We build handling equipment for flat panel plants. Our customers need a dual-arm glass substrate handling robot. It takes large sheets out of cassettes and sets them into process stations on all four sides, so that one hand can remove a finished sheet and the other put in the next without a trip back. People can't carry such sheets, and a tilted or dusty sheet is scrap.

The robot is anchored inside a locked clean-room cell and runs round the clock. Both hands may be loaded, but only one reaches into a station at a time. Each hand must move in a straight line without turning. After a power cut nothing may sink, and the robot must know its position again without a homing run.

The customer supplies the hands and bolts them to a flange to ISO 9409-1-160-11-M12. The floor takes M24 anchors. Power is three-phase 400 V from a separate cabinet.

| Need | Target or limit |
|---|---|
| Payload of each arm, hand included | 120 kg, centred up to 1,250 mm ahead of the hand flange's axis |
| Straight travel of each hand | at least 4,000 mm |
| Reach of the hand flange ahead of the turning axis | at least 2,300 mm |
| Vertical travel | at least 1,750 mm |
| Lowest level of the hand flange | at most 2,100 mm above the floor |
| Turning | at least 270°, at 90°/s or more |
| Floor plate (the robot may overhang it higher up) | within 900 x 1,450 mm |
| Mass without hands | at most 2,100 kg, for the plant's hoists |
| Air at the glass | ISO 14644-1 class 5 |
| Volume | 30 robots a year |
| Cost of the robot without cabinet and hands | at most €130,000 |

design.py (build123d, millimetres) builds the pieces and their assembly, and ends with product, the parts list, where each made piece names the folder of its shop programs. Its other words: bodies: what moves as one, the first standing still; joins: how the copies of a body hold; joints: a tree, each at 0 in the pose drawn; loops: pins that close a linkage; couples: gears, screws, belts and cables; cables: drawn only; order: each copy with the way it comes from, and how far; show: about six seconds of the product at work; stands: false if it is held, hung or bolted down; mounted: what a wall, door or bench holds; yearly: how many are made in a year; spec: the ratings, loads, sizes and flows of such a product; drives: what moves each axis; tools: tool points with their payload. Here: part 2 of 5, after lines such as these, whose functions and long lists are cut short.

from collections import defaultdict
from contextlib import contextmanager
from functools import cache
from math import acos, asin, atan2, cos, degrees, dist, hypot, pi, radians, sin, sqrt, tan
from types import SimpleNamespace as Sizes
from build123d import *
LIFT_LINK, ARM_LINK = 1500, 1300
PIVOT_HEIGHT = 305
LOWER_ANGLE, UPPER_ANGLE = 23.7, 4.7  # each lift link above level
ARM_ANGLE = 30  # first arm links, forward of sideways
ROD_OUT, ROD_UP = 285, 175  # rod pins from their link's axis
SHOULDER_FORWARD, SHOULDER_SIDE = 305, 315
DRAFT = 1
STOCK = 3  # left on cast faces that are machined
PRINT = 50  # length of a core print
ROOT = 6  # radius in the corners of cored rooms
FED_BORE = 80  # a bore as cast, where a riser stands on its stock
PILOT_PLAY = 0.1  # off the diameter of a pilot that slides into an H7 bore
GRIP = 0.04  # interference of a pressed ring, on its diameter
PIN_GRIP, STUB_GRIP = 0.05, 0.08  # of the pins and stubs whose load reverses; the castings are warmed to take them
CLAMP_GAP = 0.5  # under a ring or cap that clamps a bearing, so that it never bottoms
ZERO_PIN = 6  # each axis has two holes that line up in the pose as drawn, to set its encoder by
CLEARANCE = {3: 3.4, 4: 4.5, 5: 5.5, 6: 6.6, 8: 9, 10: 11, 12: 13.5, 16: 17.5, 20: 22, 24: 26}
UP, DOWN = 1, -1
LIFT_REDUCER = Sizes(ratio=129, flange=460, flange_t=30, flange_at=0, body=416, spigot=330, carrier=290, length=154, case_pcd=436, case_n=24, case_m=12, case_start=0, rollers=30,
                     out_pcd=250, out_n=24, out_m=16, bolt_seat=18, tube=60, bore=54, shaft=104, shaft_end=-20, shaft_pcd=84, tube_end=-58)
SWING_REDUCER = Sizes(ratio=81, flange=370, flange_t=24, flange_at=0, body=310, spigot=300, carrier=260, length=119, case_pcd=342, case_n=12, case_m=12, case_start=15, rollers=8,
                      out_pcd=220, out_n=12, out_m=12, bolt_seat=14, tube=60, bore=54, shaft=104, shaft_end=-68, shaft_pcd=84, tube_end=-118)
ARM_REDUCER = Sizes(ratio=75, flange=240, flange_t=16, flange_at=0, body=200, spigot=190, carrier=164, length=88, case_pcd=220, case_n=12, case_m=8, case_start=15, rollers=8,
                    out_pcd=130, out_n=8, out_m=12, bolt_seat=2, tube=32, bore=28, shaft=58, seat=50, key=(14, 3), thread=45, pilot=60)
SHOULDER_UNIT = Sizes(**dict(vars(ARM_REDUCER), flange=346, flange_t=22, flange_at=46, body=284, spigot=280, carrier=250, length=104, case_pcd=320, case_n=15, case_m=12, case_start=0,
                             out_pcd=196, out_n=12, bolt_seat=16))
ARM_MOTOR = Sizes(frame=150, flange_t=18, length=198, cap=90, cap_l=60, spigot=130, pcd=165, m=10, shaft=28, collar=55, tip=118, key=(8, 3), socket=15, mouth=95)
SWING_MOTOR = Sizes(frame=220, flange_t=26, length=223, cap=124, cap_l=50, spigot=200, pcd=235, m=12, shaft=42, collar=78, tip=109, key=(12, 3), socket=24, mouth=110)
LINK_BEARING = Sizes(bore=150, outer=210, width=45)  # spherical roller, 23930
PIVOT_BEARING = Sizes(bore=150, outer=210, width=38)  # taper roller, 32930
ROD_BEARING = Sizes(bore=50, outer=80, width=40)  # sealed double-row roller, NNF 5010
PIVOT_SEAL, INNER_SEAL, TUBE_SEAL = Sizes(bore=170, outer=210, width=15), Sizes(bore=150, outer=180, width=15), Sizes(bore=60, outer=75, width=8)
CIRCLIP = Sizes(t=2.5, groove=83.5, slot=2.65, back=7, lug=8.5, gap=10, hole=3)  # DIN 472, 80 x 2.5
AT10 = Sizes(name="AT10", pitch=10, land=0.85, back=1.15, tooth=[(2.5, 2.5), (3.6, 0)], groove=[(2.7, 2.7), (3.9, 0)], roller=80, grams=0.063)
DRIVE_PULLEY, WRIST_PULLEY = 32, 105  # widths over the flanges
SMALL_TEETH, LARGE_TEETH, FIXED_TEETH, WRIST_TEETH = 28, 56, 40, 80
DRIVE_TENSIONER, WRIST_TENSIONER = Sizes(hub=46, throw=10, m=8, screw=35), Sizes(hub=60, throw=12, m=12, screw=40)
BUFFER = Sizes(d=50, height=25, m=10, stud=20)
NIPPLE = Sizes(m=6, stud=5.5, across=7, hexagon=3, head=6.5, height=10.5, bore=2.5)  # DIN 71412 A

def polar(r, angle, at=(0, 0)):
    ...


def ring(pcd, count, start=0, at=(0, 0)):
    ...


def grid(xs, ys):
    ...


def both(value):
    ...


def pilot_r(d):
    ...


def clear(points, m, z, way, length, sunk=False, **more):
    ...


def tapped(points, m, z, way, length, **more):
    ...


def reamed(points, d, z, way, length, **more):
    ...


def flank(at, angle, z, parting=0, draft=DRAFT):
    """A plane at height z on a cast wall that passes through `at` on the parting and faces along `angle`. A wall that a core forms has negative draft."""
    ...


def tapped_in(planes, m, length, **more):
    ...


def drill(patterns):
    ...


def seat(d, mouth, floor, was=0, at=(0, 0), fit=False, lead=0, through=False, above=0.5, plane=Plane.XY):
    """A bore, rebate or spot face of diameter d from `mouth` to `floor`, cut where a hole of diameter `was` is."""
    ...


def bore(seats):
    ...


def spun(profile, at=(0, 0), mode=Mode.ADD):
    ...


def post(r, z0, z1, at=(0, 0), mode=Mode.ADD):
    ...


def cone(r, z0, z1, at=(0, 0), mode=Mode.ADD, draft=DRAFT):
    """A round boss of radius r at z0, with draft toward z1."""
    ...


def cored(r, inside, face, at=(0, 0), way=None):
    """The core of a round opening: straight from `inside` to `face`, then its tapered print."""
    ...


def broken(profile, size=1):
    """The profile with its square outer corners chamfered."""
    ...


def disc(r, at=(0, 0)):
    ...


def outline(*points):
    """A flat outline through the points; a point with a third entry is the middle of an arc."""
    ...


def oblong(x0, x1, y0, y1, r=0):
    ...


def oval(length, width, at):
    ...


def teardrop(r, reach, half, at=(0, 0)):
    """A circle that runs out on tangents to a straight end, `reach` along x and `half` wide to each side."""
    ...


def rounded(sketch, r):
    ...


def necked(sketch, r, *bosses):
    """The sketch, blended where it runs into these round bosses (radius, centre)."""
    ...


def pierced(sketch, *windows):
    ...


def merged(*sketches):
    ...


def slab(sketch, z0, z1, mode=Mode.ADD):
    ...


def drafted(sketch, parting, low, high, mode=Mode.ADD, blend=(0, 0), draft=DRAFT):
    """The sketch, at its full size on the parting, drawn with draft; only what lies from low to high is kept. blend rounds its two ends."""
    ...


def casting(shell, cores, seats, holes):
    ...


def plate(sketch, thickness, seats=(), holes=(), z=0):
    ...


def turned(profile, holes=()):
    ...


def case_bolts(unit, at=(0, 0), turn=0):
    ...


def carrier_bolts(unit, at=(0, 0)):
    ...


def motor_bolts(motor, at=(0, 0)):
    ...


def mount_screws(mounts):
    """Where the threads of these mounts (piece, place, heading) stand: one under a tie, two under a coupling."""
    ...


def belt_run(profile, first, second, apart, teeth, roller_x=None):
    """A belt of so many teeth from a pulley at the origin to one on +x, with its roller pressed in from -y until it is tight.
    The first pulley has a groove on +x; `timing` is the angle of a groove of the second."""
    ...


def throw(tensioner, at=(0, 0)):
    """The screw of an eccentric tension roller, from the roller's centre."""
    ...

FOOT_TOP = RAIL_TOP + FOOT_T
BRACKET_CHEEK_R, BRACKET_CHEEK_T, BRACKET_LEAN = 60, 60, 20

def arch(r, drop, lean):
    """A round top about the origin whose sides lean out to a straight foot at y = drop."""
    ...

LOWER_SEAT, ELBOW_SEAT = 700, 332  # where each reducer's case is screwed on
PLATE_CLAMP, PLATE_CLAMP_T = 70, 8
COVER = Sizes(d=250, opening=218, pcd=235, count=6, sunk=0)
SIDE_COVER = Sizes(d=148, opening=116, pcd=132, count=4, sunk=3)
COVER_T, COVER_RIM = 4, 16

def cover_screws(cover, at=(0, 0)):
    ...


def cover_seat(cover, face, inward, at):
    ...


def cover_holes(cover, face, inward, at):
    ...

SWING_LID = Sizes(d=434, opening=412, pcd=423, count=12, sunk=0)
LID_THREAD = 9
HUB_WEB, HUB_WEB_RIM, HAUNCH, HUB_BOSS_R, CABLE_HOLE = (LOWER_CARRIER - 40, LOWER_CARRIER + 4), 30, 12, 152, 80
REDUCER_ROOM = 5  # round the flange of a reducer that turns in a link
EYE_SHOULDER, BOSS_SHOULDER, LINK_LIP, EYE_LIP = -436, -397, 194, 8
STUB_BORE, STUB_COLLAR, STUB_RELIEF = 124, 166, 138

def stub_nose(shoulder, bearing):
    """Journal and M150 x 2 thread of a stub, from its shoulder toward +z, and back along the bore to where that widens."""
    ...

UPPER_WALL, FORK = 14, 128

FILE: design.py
# The forks and the reducer's cheek have the full wall, the outer skin less. The forks' inner walls run on past each crotch, round an oval window
UPPER_SKIN, REDUCER_CHEEK, FORK_WINDOW, FORK_WINDOW_AT = 9, 330, (800, 232), (700, 0)
DISC_R, TIP_R, UPPER_HALF, FLARE_END = 258, 172, 140, 865
NEAR_CHEEK, FAR_CHEEK, TIP_CHEEK, CREASES = -257, 315, 283, (944, 1073)
CROTCHES, CROTCH_BLEND = (230, LIFT_LINK - 385), 24
# The link's twist passes into the cheeks at the crotches. The elbow's is thicker at its end and where it meets the near cheek, has round corners,
# and a blend that runs on along the underside. The tip's has a wide blend at its nose, and the full wall above and below it
CROTCH_WALL, CROTCH_ROOT, CROTCH_CORNER, ELBOW_BLEND = 22, (190, 380), 60, 36
NOSE_BLEND, TIP_FORK, TIP_FORK_HALF = 60, (1000, 1380), 200
HOLLOW_FLOOR, HOLLOW_EDGE = (122, 30), (142, 80)  # height and half width of the shallow hollow that the upper rod dips into
# Buffers in the forks stop the link against the crank 110 degrees above level, and against the top bracket half a degree below
RAMP_AT, RAMP_ANGLE, NOSE_END, NOSE_TOP, NOSE_BUFFER, BUFFER_SIDE = (303, 119), 25, 1205, 60, 1170, 61
UPPER_BUFFERS = [flank(at, angle, z, draft=-DRAFT) for at, angle in ((RAMP_AT, 90 + RAMP_ANGLE), ((NOSE_BUFFER, NOSE_TOP), 90)) for z in both(BUFFER_SIDE)]
UPPER_ZERO = 116  # from the top pivot
STUB_PAD_R, STUB_PAD = 202, -279
TIP_POCKET_R, STUB_SEAT, STUB_FACE = 156, 163, 174
# The cones slide on their shaft. The shims under the flanges are ground to the measured gap, to centre each hub and leave its fork unstrained. Each is in four segments,
# which come out sideways once the cheek is warmed and the flange drawn 16 by its two jack threads
SHIM_T, SHIM_SEGMENTS, SHIM_GAP, CONE_PLAY = 2, 4, 2, 0.03
STUB_BED = STUB_SEAT - SHIM_T
CARRIER_CHEEK = 26  # the wall that takes the elbow's torque, at its rim
SIDE_OPENINGS = [(395, 0), (825, 0)]
TIP = (LIFT_LINK, 0)
CORED_BORES = {(0, 0): DOWN}  # the other three bores of the forks are cast solid, each under its riser
UPPER_COVERS = [(COVER, TIP_CHEEK, DOWN, TIP), *[(SIDE_COVER, face, inward, at) for at in SIDE_OPENINGS for face, inward in ((NEAR_CHEEK, UP), (FAR_CHEEK, DOWN))]]
PIVOT_FLANGE, PIVOT_SCREWS, PIVOT_JACKS = 214, ring(192, 12, 15), ring(192, 2)
PIVOT_HALF = 113  # half the width of the crank's hub and of the top bracket
ELBOW_CARRIER = ELBOW_SEAT - LIFT_REDUCER.length
ELBOW_STUB_FACE, ELBOW_STUB_PILOT, ELBOW_STUB_FLANGE, ELBOW_STUB_FLANGE_T, ELBOW_STUB_SCREWS = STUB_PAD + 2, 220, 270, 20, ring(246, 8, 22.5)


def upper_body(wall):
    """The link with both forks filled, less a wall all round."""
    with BuildPart() as body:
        low, high = wall - TIP_CHEEK, FAR_CHEEK - wall
        drafted(teardrop(DISC_R - wall, FLARE_END, UPPER_HALF - wall), 0, low, high)
        drafted(oblong(FLARE_END - 100, LIFT_LINK, *both(UPPER_HALF - wall)), 0, low, high)
        drafted(disc(TIP_R - wall, TIP), 0, low, high)
        with BuildSketch(Plane.XZ) as steps:
            Polygon((-400, low - 9), (CREASES[1], low - 9), (CREASES[1], low), (CREASES[0], NEAR_CHEEK + wall), (-400, NEAR_CHEEK + wall), align=None)
            Polygon((CREASES[0], high), (CREASES[1], TIP_CHEEK - wall), (2000, TIP_CHEEK - wall), (2000, high + 9), (CREASES[0], high + 9), align=None)
        extrude(steps.sketch, amount=400, both=True, mode=Mode.SUBTRACT)
        cone(STUB_PAD_R - wall, NEAR_CHEEK + wall + 1, STUB_PAD + wall, draft=3)
    return body.part


def elbow_crotch(wall, end_wall):
    """What is open round the box between the cheeks: along its underside, before its end and over its ramp."""
    end, under, reach = CROTCHES[0] + end_wall, wall - UPPER_HALF, DISC_R + PRINT
    x, y = polar(wall, RAMP_ANGLE - 90, RAMP_AT)
    foot, top = [(at, y + (at - x) * tan(radians(RAMP_ANGLE))) for at in (end, x + 3 * PRINT)]
    with BuildSketch() as room:
        add(outline((0, -reach), (FLARE_END, -reach), (FLARE_END, under), (end, under), foot, top, (top[0], reach), (0, reach)))
        fillet([corner for corner in room.vertices() if abs(corner.X - end) < 0.01], CROTCH_CORNER)
    return room.sketch


def fork_gaps(wall, end_wall):
    """What is open between the cheeks, grown by a wall. Each crotch is blended into the cheeks."""
    half, (near, far), room = FORK + wall, CROTCHES, 3 * PRINT
    crotches = [(elbow_crotch(wall, end_wall), ELBOW_BLEND), (oblong(NOSE_END - wall, NOSE_END + room, *both(UPPER_HALF + NOSE_BLEND + 20)), NOSE_BLEND),
                (oblong(far - wall, NOSE_END + room, NOSE_TOP - wall, UPPER_HALF + PRINT + 10, CROTCH_BLEND + wall + 4), CROTCH_BLEND)]
    hollow = [(y - wall, z + wall / 5) for y, z in (HOLLOW_FLOOR, HOLLOW_EDGE)]
    with BuildPart() as gaps:
        drafted(pierced(oblong(-DISC_R - PRINT, FLARE_END, *both(DISC_R + PRINT)), oblong(near / 2, far, -2 * DISC_R, 0)), 0, *both(half))
        drafted(oblong(far - 20, LIFT_LINK + TIP_R + PRINT, *both(TIP_R + PRINT)), 0, *both(half))
        drafted(oblong(FLARE_END - 20, far, 0, UPPER_HALF + PRINT), 0, *both(HOLLOW_EDGE[1] + ROOT))
        drafted(oblong(near - 70, NOSE_END + 70, *both(UPPER_HALF - wall)), 0, *both(FAR_CHEEK), Mode.SUBTRACT)
        for crotch, blend in crotches:
            drafted(crotch, 0, *both(half), blend=2 * [CROTCH_BLEND + wall if wall else blend])
        with BuildSketch(Plane.YZ.offset(near)):
            Polygon(*hollow, *[(y, -z) for y, z in hollow[::-1]], align=None)
        extrude(amount=NOSE_END - near)
    return gaps.part


@cache
def upper_link_shell():
    return upper_body(0)


@cache
def upper_link_cores():
    bore_r = PIVOT_SEAL.bore / 2 - STOCK
    with BuildPart() as core:
        add(upper_body(UPPER_SKIN))
        slab(oblong(-2 * DISC_R, REDUCER_CHEEK, *both(2 * DISC_R)), FORK, FAR_CHEEK, Mode.SUBTRACT)
        slab(oblong(*TIP_FORK, *both(2 * DISC_R)), *both(TIP_FORK_HALF), Mode.SUBTRACT)
        add(upper_body(UPPER_WALL))
        for z in (-FORK - UPPER_WALL, FORK - 2):
            slab(pierced(oblong(CROTCHES[0] - 30, NOSE_END + 55, *both(2 * DISC_R)), oval(*FORK_WINDOW, FORK_WINDOW_AT)), z, z + UPPER_WALL + 2, Mode.SUBTRACT)
        slab(pierced(oblong(*CROTCH_ROOT, *both(2 * DISC_R)), oval(*FORK_WINDOW, FORK_WINDOW_AT)), -FORK - CROTCH_WALL, -FORK, Mode.SUBTRACT)
        for cover, face, inward, at in UPPER_COVERS:
            cone(cover.d / 2 + 12, face, face + inward * COVER_RIM, at, Mode.SUBTRACT, draft=20)
        add(fork_gaps(UPPER_WALL, CROTCH_WALL), mode=Mode.SUBTRACT)
        post(TIP_R + 5, -TIP_CHEEK, -FORK, TIP, Mode.SUBTRACT)
        cone(125, FORK, STUB_FACE, TIP, Mode.SUBTRACT, draft=10)
        cone(125, -FORK, -STUB_FACE, mode=Mode.SUBTRACT, draft=10)
        spun([(0, FORK), (DISC_R + 20, FORK), (DISC_R + 20, FORK + UPPER_WALL - 1), (DISC_R - UPPER_WALL, FORK + CARRIER_CHEEK), (156, ELBOW_CARRIER + 4), (0, ELBOW_CARRIER + 4)], mode=Mode.SUBTRACT)
        cone(145, STUB_PAD, STUB_PAD + 28, mode=Mode.SUBTRACT, draft=10)
        add(fork_gaps(0, 0))
        for at, way in CORED_BORES.items():
            post(bore_r, *sorted((0, way * (STUB_FACE + 1))), at)
        cored(TIP_POCKET_R, -STUB_FACE, -TIP_CHEEK, TIP)
        cored(COVER.opening / 2, TIP_CHEEK - 20, TIP_CHEEK, TIP)
        cored(ELBOW_STUB_PILOT / 2 - STOCK, STUB_PAD + 29, STUB_PAD)
        cored(LIFT_REDUCER.flange / 2 + REDUCER_ROOM, FAR_CHEEK - 20, FAR_CHEEK)
        for at in SIDE_OPENINGS:
            cored(SIDE_COVER.opening / 2, NEAR_CHEEK + 20, NEAR_CHEEK, at)
            cored(SIDE_COVER.opening / 2, FAR_CHEEK - 20, FAR_CHEEK, at)
    return core.part


def stub_seats(way, at, mouth=STUB_FACE):
    was = PIVOT_SEAL.bore - 2 * STOCK if way == CORED_BORES.get(at) else 0
    return [seat(PIVOT_FLANGE + 1, way * mouth, way * STUB_BED, was, at), seat(PIVOT_SEAL.bore, way * STUB_BED, way * FORK, was, at, fit=True, through=True)]


UPPER_LINK_SEATS = [seat(ELBOW_STUB_FLANGE + 2, STUB_PAD, ELBOW_STUB_FACE, ELBOW_STUB_PILOT - 2 * STOCK),
                    seat(ELBOW_STUB_PILOT, ELBOW_STUB_FACE, STUB_PAD + 28, ELBOW_STUB_PILOT - 2 * STOCK, fit=True, through=True), *stub_seats(-1, (0, 0)), *stub_seats(-1, TIP),
                    seat(LIFT_REDUCER.carrier, ELBOW_CARRIER + 4, ELBOW_CARRIER, fit=True), *stub_seats(1, (0, 0), ELBOW_CARRIER), *stub_seats(1, TIP),
                    *[cover_seat(*cover) for cover in UPPER_COVERS]]
UPPER_LINK_HOLES = [tapped(ELBOW_STUB_SCREWS, 10, ELBOW_STUB_FACE, UP, 26), tapped(carrier_bolts(LIFT_REDUCER), LIFT_REDUCER.out_m, ELBOW_CARRIER, DOWN, 38, blind=True),
                    *[tapped([(x + at[0], y) for x, y in PIVOT_SCREWS], 8, way * STUB_BED, -way, 25, blind=True) for at in ((0, 0), TIP) for way in both(1)],
                    *[cover_holes(*cover) for cover in UPPER_COVERS], *tapped_in(UPPER_BUFFERS, BUFFER.m, UPPER_WALL),
                    reamed([(LIFT_LINK - UPPER_ZERO, 0)], ZERO_PIN, -STUB_FACE, UP, STUB_FACE - FORK)]


def make_upper_link():
    return casting(upper_link_shell(), upper_link_cores(), UPPER_LINK_SEATS, UPPER_LINK_HOLES)


ELBOW_STUB_SHOULDER = ELBOW_STUB_FACE - BOSS_SHOULDER - LINK_BEARING.width
ELBOW_STUB = broken([(STUB_RELIEF / 2, -10), (pilot_r(ELBOW_STUB_PILOT), -10), (pilot_r(ELBOW_STUB_PILOT), 0), (ELBOW_STUB_FLANGE / 2, 0), (ELBOW_STUB_FLANGE / 2, ELBOW_STUB_FLANGE_T),
                     (STUB_COLLAR / 2, ELBOW_STUB_FLANGE_T), (STUB_COLLAR / 2, ELBOW_STUB_SHOULDER), *stub_nose(ELBOW_STUB_SHOULDER, LINK_BEARING)])
ELBOW_STUB_HOLES = [clear(ELBOW_STUB_SCREWS, 10, ELBOW_STUB_FLANGE_T, DOWN, ELBOW_STUB_FLANGE_T)]


def make_elbow_stub():
    return turned(ELBOW_STUB, ELBOW_STUB_HOLES)


PIVOT_FLANGE_T, PIVOT_RACE = STUB_FACE - STUB_SEAT, PIVOT_HALF - PIVOT_SEAL.width - 2
PIVOT_SHOULDER = PIVOT_RACE - PIVOT_BEARING.width
PIVOT_ROOM, CAGE_ROOM = 196, 7  # the abutment of a 32930: the shoulder's bore, and how far it is free behind the cup
INNER_SEAL_SEAT = PIVOT_SHOULDER - CAGE_ROOM - 1 - INNER_SEAL.width
# Diameter, start and end of the seat in the cheek and of the outer seal's track; a taper leads from the track onto the fit
PRESS_LEAD = 2
PIVOT_STEPS = [(PIVOT_SEAL.bore + STUB_GRIP, STUB_SEAT, FORK + PRESS_LEAD), (PIVOT_SEAL.bore - PILOT_PLAY, FORK, PIVOT_RACE)]
PIVOT_HEAD = [(PIVOT_FLANGE / 2, -PIVOT_FLANGE_T), (PIVOT_FLANGE / 2, 0), *[(d / 2, STUB_SEAT - z) for d, *ends in PIVOT_STEPS for z in ends]]
# Both cones sit on one hollow shaft, which ties the cheeks together: the stub in the other cheek is screwed to its end, and preloads the bearings
# by 0.05 through a shim that is ground to suit
SHAFT_SPIGOT, STUB_LIP, STUB_MOUTH, PRELOAD_SHIM = 10, 16, 150, (150.5, 166)
STUB_NOSE = STUB_SEAT - PIVOT_RACE - SHIM_T
STUB_FLOOR = STUB_NOSE - SHAFT_SPIGOT
STUB_SCREW_SEAT, STUB_SCREWS = STUB_FLOOR - STUB_LIP, ring((STUB_BORE + PIVOT_BEARING.bore) / 2, 24)
PIVOT_STUB = broken([(STUB_MOUTH / 2, -PIVOT_FLANGE_T), *PIVOT_HEAD[:-1], (pilot_r(PIVOT_SEAL.bore), STUB_NOSE), (PIVOT_BEARING.bore / 2, STUB_NOSE), (PIVOT_BEARING.bore / 2, STUB_FLOOR),
                     (STUB_BORE / 2, STUB_FLOOR), (STUB_BORE / 2, STUB_SCREW_SEAT), (STUB_MOUTH / 2, STUB_SCREW_SEAT)])
# The harness leaves the top pivot's shaft by a window, which points straight up in the middle of the link's travel. It lies in a neck, so that no seal's lip runs over it
SHAFT_WINDOW = Sizes(width=60, floor=12, heading=35)
SHAFT_NECK, SHAFT_NECK_HALF, SHAFT_RAMP, SHAFT_LEAD = 148, 34, 6, (1, 3)
JOURNAL_R, JOURNAL_END = (PIVOT_BEARING.bore - CONE_PLAY) / 2, 2 * STUB_SEAT - STUB_FLOOR
PIVOT_NECK = [(JOURNAL_R, STUB_SEAT - SHAFT_NECK_HALF - SHAFT_RAMP), *[(SHAFT_NECK / 2, STUB_SEAT + z) for z in both(SHAFT_NECK_HALF)], (JOURNAL_R, STUB_SEAT + SHAFT_NECK_HALF + SHAFT_RAMP)]
PIVOT_SHAFT = broken([(STUB_BORE / 2, -PIVOT_FLANGE_T), *PIVOT_HEAD, (JOURNAL_R, STUB_SEAT - PIVOT_RACE), *PIVOT_NECK,
                      (JOURNAL_R, JOURNAL_END - SHAFT_LEAD[1]), (JOURNAL_R - SHAFT_LEAD[0], JOURNAL_END), (STUB_BORE / 2, JOURNAL_END)])


def pivot_flange_holes(plane):
    return [clear(PIVOT_SCREWS, 8, -PIVOT_FLANGE_T, UP, PIVOT_FLANGE_T, sunk=True, plane=plane), tapped(PIVOT_JACKS, 8, -PIVOT_FLANGE_T, UP, PIVOT_FLANGE_T, plane=plane)]


ALONG_LINK = Plane.XY.rotated((0, 0, -SHAFT_WINDOW.heading))
PIVOT_SHAFT_HOLES = [*pivot_flange_holes(ALONG_LINK), tapped(STUB_SCREWS, 6, JOURNAL_END, DOWN, 16, blind=True, plane=ALONG_LINK)]
PIVOT_STUB_HOLES = [*pivot_flange_holes(Plane.XY), clear(STUB_SCREWS, 6, STUB_FLOOR, DOWN, STUB_LIP)]


def shaft_window():
    """Its outline in the piece's xz plane; it runs out toward +x."""
    return oval(PIVOT_BEARING.bore, SHAFT_WINDOW.width, (SHAFT_WINDOW.floor + PIVOT_BEARING.bore / 2, STUB_SEAT))


@cache
def make_pivot_shaft():
    with BuildPart() as shaft:
        spun(PIVOT_SHAFT)
        extrude(Plane.XZ * shaft_window(), amount=JOURNAL_R, both=True, mode=Mode.SUBTRACT)
        drill(PIVOT_SHAFT_HOLES)
    return shaft.part


def make_pivot_stub():
    return turned(PIVOT_STUB, PIVOT_STUB_HOLES)


def preload_shim_flat():
    return pierced(disc(PRELOAD_SHIM[1] / 2), disc(PRELOAD_SHIM[0] / 2))


def make_preload_shim():
    return plate(preload_shim_flat(), SHIM_T)


def shim_flat():
    """It lies under three screws."""
    ends = [polar(PIVOT_FLANGE, angle) for angle in (SHIM_GAP / 2, 360 / SHIM_SEGMENTS - SHIM_GAP / 2)]
    with BuildSketch() as flat:
        add(pierced(disc(PIVOT_FLANGE / 2), disc(PIVOT_SEAL.bore / 2 + 0.5), *[disc(CLEARANCE[8] / 2, at) for at in PIVOT_SCREWS]))
        add(outline((0, 0), *ends), mode=Mode.INTERSECT)
    return flat.sketch


@cache
def make_pivot_shim():
    return plate(shim_flat(), SHIM_T)


# Slit rubber plugs clamp the harness: in both motor plates, in the hub of the lower link and in the stub of each pivot. It twists only between them,
# so it lies still where it passes a motor, with its narrow side 10 from the flange
CLAMP_RUBBER, SQUEEZE, SLIT = 12, 3, 1
STUB_CLAMP = 134  # from the middle of its pivot, beyond the heads of the stub's screws
# Each cable's diameter, its place in the bundle and the heading of its slit
BUNDLE = {"elbow": Sizes(d=16, at=(-15, 0), slit=180), "swing": Sizes(d=13, at=(3, 0), slit=0),
          "near arm": Sizes(d=10, at=(-6, -15), slit=-110), "far arm": Sizes(d=10, at=(-6, 15), slit=110),
          "near hand": Sizes(d=8, at=(6, -13), slit=-55), "far hand": Sizes(d=8, at=(6, 13), slit=55)}
UPPER_BUNDLE = [c for name, c in BUNDLE.items() if name != "elbow"]


def plug_flat(hole, cables):
    slits = [Pos(*c.at) * Rot(0, 0, c.slit) * oblong(0, hole, *both(SLIT / 2)) for c in cables]
    return pierced(disc((hole + SQUEEZE) / 2), *[disc(c.d / 2, c.at) for c in cables], *slits)


def hub_clamp_flat():
    return plug_flat(CABLE_HOLE, list(BUNDLE.values()))


def make_hub_cable_clamp():
    return plate(hub_clamp_flat(), CLAMP_RUBBER)


def stub_clamp_flat():
    return plug_flat(STUB_MOUTH, UPPER_BUNDLE)


def make_stub_cable_clamp():
    return plate(stub_clamp_flat(), CLAMP_RUBBER)


def base_clamp_flat():
    return plug_flat(PLATE_CLAMP, list(BUNDLE.values()))


def make_base_cable_clamp():
    return plate(base_clamp_flat(), PLATE_CLAMP_T)


def head_clamp_flat():
    return plug_flat(PLATE_CLAMP, UPPER_BUNDLE)


def make_head_cable_clamp():
    return plate(head_clamp_flat(), PLATE_CLAMP_T)


# ---------------------------------------------------------------- rods, crank and top bracket
# Each rod is cut from one plate, with no weld, and grows with heat as its link does. The table's tilt puts up to 68 kN in it: 17 MPa in the shank, 38 across an eye.
ROD_DEPTH, ROD_WIDTH = 80, 50
ROD_EYE_R, ROD_NECK, ROD_EYE_LIP = 58, 60, 74
PIN, PIN_HEAD, PIN_HEAD_T, PIN_SEAT, PIN_WELL, PIN_RING = 60, 70, 8, 64, 72, 98
SLOT_HALF, SLOT_R, SLOT_FLOOR = 35, ROD_EYE_R + 5, 57
PIN_CORED, START_HOLE = 48, 25  # what a casting and a plate have before they are bored
LUG_HALF = 88
ROD_EYES, ROD_EYE_CUT = ((0, 0), TIP), ROD_EYE_LIP - 2 * STOCK
ROD_SEATS = [s for at in ROD_EYES for s in (seat(ROD_EYE_LIP, ROD_WIDTH, 0, ROD_EYE_CUT, at, through=True),
                                            seat(ROD_BEARING.outer - PIN_GRIP, ROD_WIDTH, (ROD_WIDTH - ROD_BEARING.width) / 2, ROD_EYE_CUT, at, fit=True, lead=0.5))]
ROD_GROOVES = [Sizes(at=at, d=CIRCLIP.groove, low=(ROD_WIDTH + ROD_BEARING.width) / 2, width=CIRCLIP.slot) for at in ROD_EYES]


def rod_flat(over=0):
    """`over` is left all round for the mill."""
    eyes = [(ROD_EYE_R + over, at) for at in ROD_EYES]
    return necked(merged(oblong(0, LIFT_LINK, *both(ROD_DEPTH / 2 + over)), *[disc(*eye) for eye in eyes]), ROD_NECK - over, *eyes)


@cache
def make_levelling_rod():
    with BuildPart() as rod:
        slab(rod_flat(), 0, ROD_WIDTH)
        bore(ROD_SEATS)
        for groove in ROD_GROOVES:
            post(groove.d / 2, groove.low, groove.low + groove.width, groove.at, Mode.SUBTRACT)
    return rod.part


PIN_STEP, PIN_END = ROD_BEARING.width / 2, 44
PIN_R, CAP_BORE_R = (PIN + PIN_GRIP) / 2, (ROD_BEARING.bore - GRIP / 2) / 2
ROD_PIN = broken([(0, -PIN_SEAT - PIN_HEAD_T), (PIN_HEAD / 2, -PIN_SEAT - PIN_HEAD_T), (PIN_HEAD / 2, -PIN_SEAT), (PIN_R, -PIN_SEAT), (PIN_R, -PIN_STEP),
                  (ROD_BEARING.bore / 2, -PIN_STEP), (ROD_BEARING.bore / 2, PIN_END), (0, PIN_END)])
ROD_PIN_HOLES = [tapped([(0, 0)], 12, PIN_END, DOWN, 26, blind=True)]
CAP_SCREW_SEAT = PIN_SEAT + PIN_HEAD_T - 13
PIN_CAP = broken([(CAP_BORE_R, PIN_STEP), (PIN_R, PIN_STEP), (PIN_R, PIN_SEAT + CLAMP_GAP), (PIN_HEAD / 2, PIN_SEAT + CLAMP_GAP), (PIN_HEAD / 2, PIN_SEAT + PIN_HEAD_T),
                  (10, PIN_SEAT + PIN_HEAD_T), (10, CAP_SCREW_SEAT), (CLEARANCE[12] / 2, CAP_SCREW_SEAT), (CLEARANCE[12] / 2, PIN_END + 2), (CAP_BORE_R, PIN_END + 2)], 0.5)


def make_rod_pin():
    return turned(ROD_PIN, ROD_PIN_HOLES)


def make_pin_cap():
    return turned(PIN_CAP)


BRACKET_DROP = PIVOT_HEIGHT - ROD_UP - FOOT_TOP

BRACKET_CHEEK_SEATS = [seat(PIN_RING, BRACKET_CHEEK_T, BRACKET_CHEEK_T - 2, START_HOLE), seat(PIN_WELL, BRACKET_CHEEK_T - 2, PIN_SEAT - SLOT_HALF, START_HOLE),
                       seat(PIN, PIN_SEAT - SLOT_HALF, 0, START_HOLE, fit=True, through=True)]


def bracket_cheek_flat():
    return arch(BRACKET_CHEEK_R, BRACKET_DROP, BRACKET_LEAN)


def make_bracket_cheek():
    return plate(bracket_cheek_flat(), BRACKET_CHEEK_T, BRACKET_CHEEK_SEATS)


SEAL_RIB_BORE, SEAL_RIB, PIVOT_BELLY = INNER_SEAL.outer - 2 * STOCK, INNER_SEAL_SEAT - 5, 214
GREASE_Z = PIVOT_RACE - 4  # between each cup and its outer seal


def pivot_core():
    spun(broken([(0, -SEAL_RIB), (PIVOT_BELLY / 2, -SEAL_RIB), (PIVOT_BELLY / 2, SEAL_RIB), (0, SEAL_RIB)], 12))
    post(SEAL_RIB_BORE / 2, *both(PIVOT_HALF))
    for way in both(1):
        cored(PIVOT_ROOM / 2, way * (PIVOT_SHOULDER + STOCK), way * PIVOT_HALF)


def pivot_seats():
    return [s for way in both(1) for s in (seat(PIVOT_BEARING.outer - GRIP, way * PIVOT_HALF, way * PIVOT_SHOULDER, SEAL_RIB_BORE, fit=True),
                                           seat(PIVOT_ROOM, way * PIVOT_SHOULDER, way * (PIVOT_SHOULDER - CAGE_ROOM), SEAL_RIB_BORE),
                                           seat(INNER_SEAL.outer, way * (PIVOT_SHOULDER - CAGE_ROOM), way * INNER_SEAL_SEAT, SEAL_RIB_BORE, fit=True))]


def grease_ports(r, angles):
    """For each bearing of a hub, the faces of its nipple and of its outlet."""
    return [[flank(polar(r, angle), angle, z) for angle in angles] for z in both(GREASE_Z)]


def grease_holes(r, ports):
    return tapped_in([plane for pair in ports for plane in pair], NIPPLE.m, r - PIVOT_BEARING.outer / 2)


def pin_seats(at, ring_depth=0):
    face = LUG_HALF - ring_depth
    return [s for way in both(1) for s in [seat(PIN_RING, way * LUG_HALF, way * face, PIN_CORED, at)] * bool(ring_depth)
            + [seat(PIN_WELL, way * face, way * PIN_SEAT, PIN_CORED, at), seat(PIN, way * PIN_SEAT, way * SLOT_HALF, PIN_CORED, at, fit=True, through=True)]]


CRANK_HUB_R, CRANK_EYE_R, CRANK_FRAME, CRANK_WEB = 123, 73, 58, 16
CRANK_EYES = grid([ROD_OUT], both(ROD_UP))
CRANK_ARM = [(20, 100), (250, 215), (335, 130)]  # hub, eye, start of the hollow edge
CRANK_WAIST, SLOT_BACK, SLOT_FLARE, SLOT_LIP = 305, 50, 10, 24
CRANK_POCKET, CRANK_POCKET_WAIST = [(132, 30), (132, 85), (196, 108), (250, 88), (298, 88)], 285
CRANK_HOLE, CRANK_HOLE_X = 100, 212


def waisted(side, waist):
    return outline(*side, (waist, 0, "arc"), *[(x, -y) for x, y in side[::-1]])


@cache
def crank_shell():
    with BuildPart() as shell:
        drafted(disc(CRANK_HUB_R), 0, *both(PIVOT_HALF))
        drafted(waisted(CRANK_ARM, CRANK_WAIST), 0, *both(CRANK_FRAME))
        for at in CRANK_EYES:
            drafted(disc(CRANK_EYE_R, at), 0, *both(LUG_HALF))
        for way in both(1):
            drafted(rounded(waisted(CRANK_POCKET, CRANK_POCKET_WAIST), 2 * ROOT), way * CRANK_FRAME, *sorted((way * CRANK_WEB, way * (CRANK_FRAME + 1))), Mode.SUBTRACT, blend=(ROOT, 0)[::way], draft=2)
            cone(CRANK_HOLE / 2, way * (CRANK_WEB + 1), 0, (CRANK_HOLE_X, 0), Mode.SUBTRACT, draft=2)
    return shell.part


@cache
def crank_cores():
    pin, low, top = (ROD_OUT, ROD_UP), ROD_UP - SLOT_FLOOR, ROD_UP + CRANK_EYE_R + PRINT
    heel = polar(SLOT_R, -SLOT_FLARE, pin)
    x, y = polar(SLOT_LIP, 90 - SLOT_FLARE, heel)
    slot = [(SLOT_BACK, low), (ROD_OUT - sqrt(SLOT_R ** 2 - SLOT_FLOOR ** 2), low), (*polar(SLOT_R, -45, pin), "arc"), heel, (x, y), (x + PRINT / 2, y), (x + PRINT / 2, top), (SLOT_BACK, top)]
    with BuildPart() as core:
        pivot_core()
        for way in both(1):
            drafted(outline(*[(p[0], way * p[1], *p[2:]) for p in slot]), 0, *both(SLOT_HALF))
            for at in CRANK_EYES:
                cored(PIN_CORED / 2, 0, way * LUG_HALF, at)
    return core.part


CRANK_SEATS = [*pivot_seats(), *[s for at in CRANK_EYES for s in pin_seats(at)]]
CRANK_PORTS = grease_ports(CRANK_HUB_R, (-90, 90))
CRANK_HOLES = grease_holes(CRANK_HUB_R, CRANK_PORTS)


def make_crank():
    return casting(crank_shell(), crank_cores(), CRANK_SEATS, CRANK_HOLES)


# The top bracket lies with y upward.
BLOCK_R, BLOCK_WALL = 126, 16
FLANGE_R, FLANGE = 204, (248, 277)
LUG_END, LUG, LUG_BLEND = 362, (88, 262), 6
LUG_SLOT = (200, ROD_UP + SLOT_R)  # its back and its roof
SWING_CARRIER = 271
THREAD_PAD = Sizes(half=46, low=230, proud=7)  # under the flange, where two threads for the carrier lie behind each side of the block
FLANGE_FACE = Plane(origin=(0, 0, 0), x_dir=(1, 0, 0), z_dir=(0, 1, 0))
# Two like stops stand in the barrel round the swing reducer, one on this flange and one under the reducer's
STOP = Sizes(length=112, bar=20, height=57, root=64, tip=26, t=20)
STOP_BOLTS = [polar(SWING_REDUCER.case_pcd / 2, angle) for angle in both(SWING_REDUCER.case_start)]
STOP_X, STOP_BED, STOP_FACE = -168, FLANGE[1] - 2, 380
SWING_ZERO = polar(197.5, 135)


def keyhole(r, top):
    return outline((r, top), (-r, top), (-r, 0), (0, -r, "arc"), (r, 0))


@cache
def top_bracket_shell():
    with BuildPart() as shell:
        drafted(oblong(*both(FLANGE_R + 10), *FLANGE), 0, *both(FLANGE_R + 10))
        with Locations(FLANGE_FACE):
            Cylinder(FLANGE_R, 2 * FLANGE[1] + 2, mode=Mode.INTERSECT)
        drafted(keyhole(BLOCK_R, FLANGE[0] + 10), 0, *both(PIVOT_HALF))
        drafted(oblong(*both(THREAD_PAD.half), THREAD_PAD.low, FLANGE[0] + 20, ROOT), 0, *both(PIVOT_HALF + THREAD_PAD.proud))
        drafted(oblong(0, LUG_END, *LUG), 0, *both(LUG_HALF), blend=(LUG_BLEND, LUG_BLEND))
    return shell.part


@cache
def top_bracket_cores():
    roof = FLANGE[0] - 14
    with BuildPart() as core:
        drafted(oblong(*both(BLOCK_R - BLOCK_WALL), BLOCK_R, roof), 0, *both(PIVOT_HALF - BLOCK_WALL), blend=(ROOT, ROOT))
        lug_room = [(0, BLOCK_R + 7), (BLOCK_R - 36, BLOCK_R + 7), (BLOCK_R - 6, LUG[0] + BLOCK_WALL), (LUG_SLOT[0] - BLOCK_WALL, LUG[0] + BLOCK_WALL), (LUG_SLOT[0] - BLOCK_WALL, roof - 4), (0, roof - 4)]
        drafted(outline(*lug_room), 0, *both(LUG_HALF - BLOCK_WALL), blend=(ROOT, ROOT))
        drafted(oblong(*both(70), 0, BLOCK_R + 10), 0, *both(SEAL_RIB - 2))
        drafted(oblong(*both(CABLE_HOLE / 2), BLOCK_R + 10, FLANGE[1] + PRINT), 0, *both(CABLE_HOLE / 2))
        drafted(oblong(LUG_SLOT[0], LUG_END + PRINT, LUG[0] - PRINT, LUG_SLOT[1]), 0, *both(SLOT_HALF))
        pivot_core()
        for way in both(1):
            cored(PIN_CORED / 2, 0, way * LUG_HALF, (ROD_OUT, ROD_UP))
    return core.part


TOP_BRACKET_SEATS = [*pivot_seats(), *pin_seats((ROD_OUT, ROD_UP), 2), seat(STOP_FACE, FLANGE[1], STOP_BED, CABLE_HOLE - 4, plane=FLANGE_FACE),
                     seat(SWING_REDUCER.carrier, STOP_BED, SWING_CARRIER, CABLE_HOLE - 4, fit=True, plane=FLANGE_FACE)]
BRACKET_PORTS = grease_ports(BLOCK_R, (180, 270))
TOP_BRACKET_HOLES = [tapped(carrier_bolts(SWING_REDUCER), SWING_REDUCER.out_m, SWING_CARRIER, DOWN, 28, blind=True, plane=FLANGE_FACE),
                     tapped([(STOP_X, y) for _, y in STOP_BOLTS], 12, STOP_BED, DOWN, STOP_BED - FLANGE[0], plane=FLANGE_FACE), *grease_holes(BLOCK_R, BRACKET_PORTS),
                     reamed([SWING_ZERO], ZERO_PIN, STOP_BED, DOWN, STOP_BED - FLANGE[0], plane=FLANGE_FACE),
                     reamed([polar(UPPER_ZERO, -UPPER_ANGLE)], ZERO_PIN, PIVOT_HALF, DOWN, 12, blind=True)]


def make_top_bracket():
    return casting(top_bracket_shell(), top_bracket_cores(), TOP_BRACKET_SEATS, TOP_BRACKET_HOLES)


STOP_TOP = Plane((0, STOP.bar, 0), x_dir=(1, 0, 0), z_dir=(0, 1, 0))
STOP_SCREWS = [(y, 0) for _, y in STOP_BOLTS]
STOP_HOLES = [clear(STOP_SCREWS, 12, 0, DOWN, STOP.bar, plane=STOP_TOP)]


def stop_flat():
    half = [(STOP.length / 2, 0), (STOP.length / 2, STOP.bar), (STOP.root / 2, STOP.bar), (STOP.tip / 2, STOP.height)]
    return outline(*half, *[(-x, y) for x, y in half[::-1]])


def make_swing_stop():
    return plate(stop_flat(), STOP.t, holes=STOP_HOLES, z=-STOP.t / 2)


# ---------------------------------------------------------------- swing table; heights are from the top pivot
TABLE_WALL = 10
TABLE_PARTING, TABLE, LOBE_R = 505, (320, 544), 191
LOBES = grid([-SHOULDER_FORWARD], both(SHOULDER_SIDE))
BARREL_R, SKIRT_R, BARREL_BOTTOM, BARREL_BORE_R = 212, 208, 280, 191
COLLAR_R, COLLAR, COLLAR_BORE_R = 223, (437, 572), 206
RIB_ANGLES, RIB_WIDTH, RIB_R, RIB_BOTTOM = (-26, 11, 48), 50, 220, 305
SHELF_END, SHELF_SIDES, SHELF_HEEL, SHELF_LIP, BLOCK_FAR = 502, (-144, 176), 440, 8, 86
DOME_AT, DOME_R, DOME_TOP, DOME_BLEND = (-250, 0), 80, 586, 16
SWING_SEAT = SWING_CARRIER + SWING_REDUCER.length
SWING_WEB = (SWING_SEAT - STOCK, SWING_SEAT + 25)
SWING_MOTOR_AT, SWING_MOTOR_FACE = (386, -30), COLLAR[1]
SWING_BELT_TOP = SWING_MOTOR_FACE - SWING_MOTOR.collar
SWING_BELT_ANGLE = degrees(atan2(SWING_MOTOR_AT[1], SWING_MOTOR_AT[0]))
SWING_RUN = belt_run(AT10, LARGE_TEETH, SMALL_TEETH, hypot(*SWING_MOTOR_AT), 121, 135)
SWING_ROLLER_AT = tuple((Rot(0, 0, SWING_BELT_ANGLE) * Pos(*SWING_RUN.roller)).position)[:2]
SWING_CABLE_AT, SWING_BUSH, CABLE_BUSH = (SWING_MOTOR_AT[0], 112), 42, 20  # the swing motor's plug passes through its hole
ARM_LEVEL, PILOT_DEPTH = TABLE[1] + 5, 3
SHOULDER_BACK = ARM_LEVEL + PILOT_DEPTH - SHOULDER_UNIT.length
SHOULDER_SEAT = SHOULDER_BACK + SHOULDER_UNIT.flange_at
LOBE_WEB, LOBE_WELL_R = (SHOULDER_SEAT - 24, SHOULDER_SEAT + STOCK), SHOULDER_UNIT.flange / 2 + 4
# The wall of each lobe goes on round the shoulder's seat as a bulkhead, and two ribs tie that to the barrel
BULKHEAD_RIB, BULKHEAD_WINDOW = 70, (30, 345, 435)
LOBE_HEADINGS = [degrees(atan2(y, x)) for x, y in LOBES]
# The head of a screw under each first link meets a sleeve under the third case screw to each side, which stops the shoulder
STOP_PIN, STOP_PIN_R, STOP_SLEEVE, SLEEVE_BOLTS = 16, SHOULDER_UNIT.case_pcd / 2, Sizes(d=30, height=30, well=19, seat=17), (3, SHOULDER_UNIT.case_n - 3)
SHOULDER_ZERO = (183.5, 40)  # radius and angle, on the first link
# A bridge over the swing pulley keeps the cables off it, and carries their couplings
BRIDGE_R, BRIDGE_HOLE, BRIDGE_T, BRIDGE_ARM, BRIDGE_POST, BRIDGE_POSTS = 128, 64, 4, 24, 100, (90, 180, 270)
BRIDGE_SCREWS = [polar(SWING_REDUCER.case_pcd / 2, angle) for angle in BRIDGE_POSTS]
BRIDGE_COUPLING, COUPLING_SIDES, SWING_TIE, SWING_TIE_ANGLE = 120, {"arm": -22, "hand": 18}, 75, 62
BRIDGE_MOUNTS = [*[(f"{line.capitalize()} coupling", polar(y, angle + 90, polar(BRIDGE_COUPLING, angle)), angle) for angle in LOBE_HEADINGS for line, y in COUPLING_SIDES.items()],
                 ("Swing cable tie", polar(SWING_TIE, SWING_TIE_ANGLE), SWING_TIE_ANGLE + 180)]


def table_plan(wall):
    (x, y), r, back = LOBES[1], LOBE_R - wall, COLLAR_R - 4 - wall
    out = degrees(atan2(y, x) - acos((back - r) / hypot(x, y)))
    side = [polar(back, out), polar(r, out, (x, y)), (*polar(r, 135, (x, y)), "arc"), (x - r, y)]
    return outline(*side, *[(p[0], -p[1], *p[2:]) for p in side[::-1]])


def shelf(wall):
    with BuildPart() as body:
        drafted(oblong(0, SHELF_END - wall, SHELF_SIDES[0] + wall, SHELF_SIDES[1] - wall), TABLE_PARTING, COLLAR[0] + wall, TABLE_PARTING - wall)
        drafted(oblong(0, SHELF_END - wall, SHELF_SIDES[0] + wall, BLOCK_FAR - wall), TABLE_PARTING, COLLAR[0] + 30, COLLAR[1] - 26 if wall else COLLAR[1] + STOCK)
        split(bisect_by=Plane((SHELF_HEEL - wall / 2, 0, COLLAR[0] + wall), z_dir=(COLLAR[0] + SHELF_LIP - TABLE_PARTING, 0, SHELF_END - SHELF_HEEL)))
    return body.part


@cache
def swing_table_shell():
    with BuildPart() as shell:
        drafted(table_plan(0), TABLE_PARTING, *TABLE)
        drafted(disc(BARREL_R), TABLE_PARTING, RIB_BOTTOM, TABLE_PARTING - 10)
        drafted(disc(SKIRT_R), TABLE_PARTING, BARREL_BOTTOM, RIB_BOTTOM)
        for angle in RIB_ANGLES:
            drafted(Rot(0, 0, angle) * oblong(BARREL_BORE_R - 20, RIB_R, *both(RIB_WIDTH / 2)), TABLE_PARTING, RIB_BOTTOM, COLLAR[0] + 10)
        drafted(disc(COLLAR_R), TABLE_PARTING, COLLAR[0] + 4, COLLAR[1])
        add(shelf(0))
        drafted(disc(DOME_R, DOME_AT), TABLE[1] - 1, TABLE[1] - 1, DOME_TOP, blend=(0, DOME_BLEND), draft=3)
    return shell.part


def bulkhead():
    """With its ribs and the shoulder's seat, about its lobe; x points to the swing axis."""
    (half, low, high), wall = BULKHEAD_WINDOW, TABLE_WALL
    with BuildPart() as walls:
        spun([(LOBE_WELL_R, TABLE[0]), (LOBE_WELL_R + wall, TABLE[0]), (LOBE_WELL_R + wall, TABLE[1]), (FED_BORE / 2, TABLE[1]),
              (FED_BORE / 2, LOBE_WEB[0]), (LOBE_WELL_R - ROOT, LOBE_WEB[0]), (LOBE_WELL_R, LOBE_WEB[0] - 3 * ROOT)])
        for y in both(BULKHEAD_RIB):
            slab(pierced(oblong(LOBE_WELL_R / 2, hypot(*LOBES[0]), y - wall / 2, y + wall / 2), disc(LOBE_WELL_R + 1), disc(BARREL_BORE_R, (hypot(*LOBES[0]), 0))), *TABLE)
        with BuildSketch(Plane.YZ):
            add(oblong(*both(half), low, high, 20))
        extrude(amount=LOBE_R, mode=Mode.SUBTRACT)
    return walls.part


@cache
def swing_table_cores():
    wall = TABLE_WALL
    with BuildPart() as core:
        drafted(table_plan(wall), TABLE_PARTING, TABLE[0] + wall, TABLE[1] - wall)
        add(shelf(wall))
        for at, angle in zip(LOBES, LOBE_HEADINGS):
            add(Pos(*at) * Rot(0, 0, angle + 180) * bulkhead(), mode=Mode.SUBTRACT)
        drafted(disc(DOME_R - wall, DOME_AT), TABLE[1] - wall - 1, TABLE[1] - wall - 1, DOME_TOP - wall, blend=(0, DOME_BLEND - wall), draft=3)
        post(COLLAR_R + 8, TABLE[1] - wall, DOME_TOP, mode=Mode.SUBTRACT)
        post(SKIRT_R, BARREL_BOTTOM, SWING_WEB[1], mode=Mode.SUBTRACT)
        for at in LOBES:
            post(COVER.d / 2 + 8, TABLE[0], TABLE[0] + COVER_RIM, at, Mode.SUBTRACT)
            cored(LOBE_WELL_R, LOBE_WEB[1], TABLE[1], at)
            cored(COVER.opening / 2, TABLE[0] + 20, TABLE[0], at)
        cored(BARREL_BORE_R, SWING_WEB[0], BARREL_BOTTOM)
        post(SWING_REDUCER.spigot / 2 - STOCK, SWING_WEB[0] - 1, SWING_WEB[1] + 1)
        post(BARREL_BORE_R + 3, SWING_WEB[1], COLLAR[0] + 20)
        cored(COLLAR_BORE_R, COLLAR[0] + 16, COLLAR[1])
        cored(SWING_MOTOR.spigot / 2 - STOCK, COLLAR[1] - 30, COLLAR[1] + STOCK, SWING_MOTOR_AT)
        cored(SWING_BUSH / 2, TABLE_PARTING - wall - 1, TABLE_PARTING, SWING_CABLE_AT)
    return core.part


SWING_ROLLER_SEAT = SWING_WEB[1] - 1
TABLE_COVERS = [(COVER, TABLE[0], UP, at) for at in LOBES]
SWING_LID_BED = COLLAR[1] - 1  # milled on the collar, and into the side of the dome
TABLE_SEATS = [seat(2 * COLLAR_R, COLLAR[1], SWING_LID_BED, 2 * COLLAR_BORE_R, above=DOME_TOP - COLLAR[1] + 1),
               seat(SWING_REDUCER.flange + 4, SWING_WEB[0], SWING_SEAT, SWING_REDUCER.spigot - 2 * STOCK), *[cover_seat(*cover) for cover in TABLE_COVERS],
               seat(SWING_REDUCER.spigot, SWING_SEAT, SWING_WEB[1], SWING_REDUCER.spigot - 2 * STOCK, fit=True, through=True),
               *[s for at in LOBES for s in (seat(SHOULDER_UNIT.flange + 2, LOBE_WEB[1], SHOULDER_SEAT, FED_BORE, at),
                                             seat(SHOULDER_UNIT.spigot, SHOULDER_SEAT, LOBE_WEB[0], FED_BORE, at, fit=True, through=True))],
               seat(2 * BARREL_BORE_R - 2, SWING_WEB[1], SWING_ROLLER_SEAT, SWING_REDUCER.spigot - 2 * STOCK),
               seat(SWING_MOTOR.spigot, SWING_MOTOR_FACE, COLLAR[1] - 26, SWING_MOTOR.spigot - 2 * STOCK, SWING_MOTOR_AT, fit=True, through=True)]
TABLE_HOLES = [tapped(cover_screws(SWING_LID), 4, SWING_LID_BED, DOWN, LID_THREAD, blind=True),
               tapped(case_bolts(SWING_REDUCER), SWING_REDUCER.case_m, SWING_SEAT, UP, SWING_ROLLER_SEAT - SWING_SEAT), *[cover_holes(*cover) for cover in TABLE_COVERS],
               *[tapped(case_bolts(SHOULDER_UNIT, at, way * 90), SHOULDER_UNIT.case_m, SHOULDER_SEAT, DOWN, SHOULDER_SEAT - LOBE_WEB[0]) for way, at in zip(both(1), LOBES)],
               tapped(motor_bolts(SWING_MOTOR, SWING_MOTOR_AT), SWING_MOTOR.m, SWING_MOTOR_FACE, DOWN, 26),
               tapped([throw(DRIVE_TENSIONER, SWING_ROLLER_AT)], DRIVE_TENSIONER.m, SWING_ROLLER_SEAT, DOWN, 17, blind=True), tapped(BRIDGE_SCREWS, 6, SWING_ROLLER_SEAT, DOWN, 12, blind=True),
               reamed([SWING_ZERO], ZERO_PIN, BARREL_BOTTOM, UP, 12, blind=True),
               reamed([polar(SHOULDER_ZERO[0], SHOULDER_ZERO[1] + way * (90 + ARM_ANGLE), at) for way, at in zip(both(1), LOBES)], ZERO_PIN, TABLE[1], DOWN, 6, blind=True)]
SWING_MOTOR_PAD = (0, SHELF_END, SHELF_SIDES[0], BLOCK_FAR)


def make_swing_table():
    with BuildPart() as table:
        add(swing_table_shell())
        add(swing_table_cores(), mode=Mode.SUBTRACT)
        slab(oblong(*SWING_MOTOR_PAD), SWING_MOTOR_FACE, SWING_MOTOR_FACE + STOCK + 1, Mode.SUBTRACT)
        bore(TABLE_SEATS)
        drill(TABLE_HOLES)
    return table.part


def bridge_flat():
    arms = [Rot(0, 0, angle) * oblong(0, SWING_REDUCER.case_pcd / 2 + BRIDGE_ARM / 2, *both(BRIDGE_ARM / 2), 8) for angle in BRIDGE_POSTS]
    return pierced(merged(disc(BRIDGE_R), *arms), disc(BRIDGE_HOLE / 2), *[disc(CLEARANCE[6] / 2, at) for at in BRIDGE_SCREWS + mount_screws(BRIDGE_MOUNTS)])


def make_cable_bridge():
    return plate(bridge_flat(), BRIDGE_T)


SHOULDER_STOP = broken([(CLEARANCE[SHOULDER_UNIT.case_m] / 2, 0), (STOP_SLEEVE.d / 2, 0), (STOP_SLEEVE.d / 2, STOP_SLEEVE.height), (STOP_SLEEVE.well / 2, STOP_SLEEVE.height),
                        (STOP_SLEEVE.well / 2, STOP_SLEEVE.seat), (CLEARANCE[SHOULDER_UNIT.case_m] / 2, STOP_SLEEVE.seat)], 0.5)


def make_shoulder_stop():
    return turned(SHOULDER_STOP)


# ---------------------------------------------------------------- first arm link
ARM_WALL = 8
FIRST_DEPTH, FIRST_HALF, SHOULDER_R, FIRST_ELBOW_R = 205, 150, 183, 158
SHOULDER_TOP, SHOULDER_STEP = 197, 150
SHOULDER_OPENING, SHOULDER_REBATE = 280, (294, 6)
SHOULDER_EARS, SHOULDER_EAR = ring(298, 6), 26  # round the threads for a lid
NECK_BLEND = 40  # where a boss meets the beam
# Both ends are boxed: thicker walls, floor and rim round each reducer, a bulkhead where the beam begins, and ribs under the elbow's seat. The beam's walls run
# into them on tapers. At full reach the link sees 41 MPa at most and drops the load's centre 9 mm, the second link 4 more; the controller's lift takes that out
SHOULDER_BOX = Sizes(wall=14, floor=27, rim=22, bore=160, x=190, window=(95, 28, 170, 60))
ELBOW_BOX = Sizes(wall=10, floor=COVER_RIM, rim=16, x=ARM_LINK - 128, window=(68, 36, 98, 20), ribs=range(-135, 136, 45))
ARM_RIB, ARM_ROOT, BEAM_TAPERS = 10, 10, (380, 1090)
FAR_END = (ARM_LINK, 0)
SECOND_LEVEL, ELBOW_ZERO = FIRST_DEPTH + 8, 140  # room for two faces as cast and for the sag under load
ARM_ELBOW_SEAT = SECOND_LEVEL + PILOT_DEPTH
ARM_ELBOW_CARRIER = ARM_ELBOW_SEAT - ARM_REDUCER.length
ELBOW_WEB, ELBOW_WELL_R = (ARM_ELBOW_CARRIER - 23, ARM_ELBOW_CARRIER + PILOT_DEPTH), ARM_REDUCER.flange / 2 + 6
ARM_MOTOR_X = ARM_LINK - 310
ARM_PLATE, ARM_PLATE_T, ARM_PLATE_SUNK, ARM_PLATE_TRAVEL = (770, 1110, -128, 128), 10, 8, 4
ARM_HATCH, ARM_HATCH_AT, ARM_HATCH_RIM, HATCH_RAMP = (290, 208), (948, 0), 26, (700, 756)
ARM_PLATE_SCREWS, SCREW_SLOT = grid([800, ARM_HATCH_AT[0], 1080], both(116)), 8.4
ARM_MOTOR_FACE = ARM_PLATE_SUNK - ARM_PLATE_T
ELBOW_BELT_LOW = ARM_MOTOR_FACE + ARM_MOTOR.collar
SHOULDER_BELT_LOW = ELBOW_BELT_LOW + DRIVE_PULLEY
ELBOW_RUN = belt_run(AT10, SMALL_TEETH, SMALL_TEETH, ARM_LINK - ARM_MOTOR_X, 90)
SHOULDER_RUN = belt_run(AT10, SMALL_TEETH, LARGE_TEETH, ARM_MOTOR_X, 241, 120)
SHOULDER_ROLLER_AT = (ARM_MOTOR_X - SHOULDER_RUN.roller[0], -SHOULDER_RUN.roller[1])
ARM_CABLE_AT = (ARM_MOTOR_X, -ARM_MOTOR.frame / 2 - ARM_MOTOR.socket)
# The cables arch over the shoulder's pulley to a tie on a post, drop between the belt's spans and follow the floor, under the belts. Their mounts are screwed on from
# below; the hand line passes the elbow's bulkhead in a grommet
TIE_POST, ARCH_X, HAND_GROMMET = 125, 112, (105, 45)
FIRST_ARCH, TWIN_TIE, ARM_TIE, FIRST_COUPLING = ("Twin cable tie", (ARCH_X, 0), 0), (400, 0), (660, ARM_CABLE_AT[1]), (640, 95)
FIRST_MOUNTS = [("Twin cable tie", TWIN_TIE, 0), ("Arm cable tie", ARM_TIE, 0), ("Hand coupling", FIRST_COUPLING, 0)]


@cache
def first_link_shell():
    bosses = [(SHOULDER_R, (0, 0)), (FIRST_ELBOW_R, FAR_END)]
    with BuildPart() as body:
        drafted(necked(merged(oblong(0, ARM_LINK, *both(FIRST_HALF)), *[disc(*boss) for boss in bosses]), NECK_BLEND, *bosses), 0, 0, FIRST_DEPTH)
        drafted(oblong(-2 * SHOULDER_R, SHOULDER_STEP, *both(2 * SHOULDER_R)), FIRST_DEPTH, SHOULDER_TOP, FIRST_DEPTH, Mode.SUBTRACT)
    return body.part


def boss_room(box, r, at):
    """The plan inside an end of the link, as far as its bulkhead."""
    boss, beam = (r - box.wall, at), oblong(*sorted((box.x, ARM_LINK / 2)), *both(r))
    return necked(merged(pierced(disc(*boss), beam), oblong(*sorted((at[0], box.x)), *both(FIRST_HALF - box.wall), 2 * ARM_ROOT)), NECK_BLEND + 2 * box.wall, boss)


def beam_room():
    """Between the bulkheads; each section has its place and the thickness of its sides, floor and roof."""
    wall, shoulder, elbow = ARM_WALL, SHOULDER_BOX, ELBOW_BOX
    sections = [(shoulder.x + ARM_RIB, shoulder.wall, 2 * wall, shoulder.rim), (BEAM_TAPERS[0], wall, wall, wall), (HATCH_RAMP[0], wall, wall, wall),
                (HATCH_RAMP[1], wall, ARM_HATCH_RIM, wall), (BEAM_TAPERS[1], wall, ARM_HATCH_RIM, wall), (elbow.x - ARM_RIB, elbow.wall, ARM_HATCH_RIM - 4, elbow.rim)]
    with BuildPart() as room:
        for x, sides, floor, roof in sections:
            corners = [(FIRST_HALF - sides - z * tan(radians(DRAFT)), z) for z in (floor, FIRST_DEPTH - roof)]
            with BuildSketch(Plane.YZ.offset(x)) as section:
                Polygon(*corners, *[(-y, z) for y, z in corners[::-1]], align=None)
                fillet(section.vertices(), ROOT)
        loft(ruled=True)
        fillet([edge for end in (0, -1) for edge in room.faces().sort_by(Axis.X)[end].edges()], ROOT - 1)
    return room.part


def elbow_rib():
    """It stands above and below the seat's web, clear of the reducer and the belt."""
    inner, outer, roof = ARM_REDUCER.body / 2 + 4, sqrt(2) * FIRST_HALF, FIRST_DEPTH - ELBOW_BOX.rim
    with BuildPart() as rib:
        with BuildSketch(Plane.XZ):
            Polygon((inner, ELBOW_WEB[1] - 1), (inner, roof - 12), (ELBOW_WELL_R + 4, roof + 1), (outer, roof + 1), (outer, 50), (FIRST_ELBOW_R, 50), (ARM_REDUCER.carrier / 2, ELBOW_WEB[0] + 1), align=None)
        extrude(amount=ARM_RIB / 2, both=True)
    return rib.part


@cache
def first_link_cores():
    shoulder, elbow = SHOULDER_BOX, ELBOW_BOX
    with BuildPart() as core:
        drafted(boss_room(shoulder, SHOULDER_R, (0, 0)), 0, shoulder.floor, SHOULDER_TOP - shoulder.rim, blend=(ARM_ROOT, ARM_ROOT))
        for low, high in ((elbow.floor, ELBOW_WEB[0]), (ELBOW_WEB[1], FIRST_DEPTH - elbow.rim)):
            drafted(boss_room(elbow, FIRST_ELBOW_R, FAR_END), 0, low, high, blend=(ARM_ROOT, ARM_ROOT))
        add([Pos(*FAR_END) * Rot(0, 0, angle) * elbow_rib() for angle in elbow.ribs], mode=Mode.SUBTRACT)
        add(beam_room())
        for x, (half, *window) in ((shoulder.x, shoulder.window), (elbow.x - ARM_RIB, elbow.window)):
            with BuildSketch(Plane.YZ.offset(x + ARM_RIB / 2)):
                add(oblong(*both(half), *window))
            extrude(amount=ARM_RIB / 2 + ARM_ROOT, both=True)
        with BuildSketch(Plane.YZ.offset(elbow.x - ARM_RIB / 2)):
            add(disc(CABLE_BUSH / 2, HAND_GROMMET))
        extrude(amount=ARM_RIB, both=True)
        post(CABLE_HOLE / 2, ELBOW_WEB[0] - 1, ELBOW_WEB[1] + 1, FAR_END)
        cored(FED_BORE / 2, shoulder.floor + 1, 0)
        cored(SHOULDER_OPENING / 2, SHOULDER_TOP - shoulder.rim - 1, SHOULDER_TOP)
        cored(ELBOW_WELL_R, FIRST_DEPTH - elbow.rim, FIRST_DEPTH, FAR_END)
        cored(COVER.opening / 2, elbow.floor + 1, 0, FAR_END)
        drafted(oval(*ARM_HATCH, ARM_HATCH_AT), 0, -PRINT, ARM_HATCH_RIM + 1)
    return core.part


ARM_PLATE_RECESS = (ARM_PLATE[0] - ARM_PLATE_TRAVEL - 1, ARM_PLATE[1] + ARM_PLATE_TRAVEL + 1, ARM_PLATE[2] - 0.5, ARM_PLATE[3] + 0.5, 12)
FIRST_COVER = (COVER, 0, UP, FAR_END)
FIRST_LINK_SEATS = [seat(SHOULDER_UNIT.carrier, 0, PILOT_DEPTH, FED_BORE, fit=True), seat(SHOULDER_BOX.bore, PILOT_DEPTH, SHOULDER_BOX.floor, FED_BORE, through=True), cover_seat(*FIRST_COVER),
                    seat(SHOULDER_REBATE[0], SHOULDER_TOP, SHOULDER_TOP - SHOULDER_REBATE[1], SHOULDER_OPENING),
                    *[seat(SHOULDER_EAR, FIRST_DEPTH, SHOULDER_TOP - SHOULDER_REBATE[1], at=at) for at in SHOULDER_EARS],
                    seat(ARM_REDUCER.carrier, ELBOW_WEB[1], ARM_ELBOW_CARRIER, CABLE_HOLE, FAR_END, fit=True)]
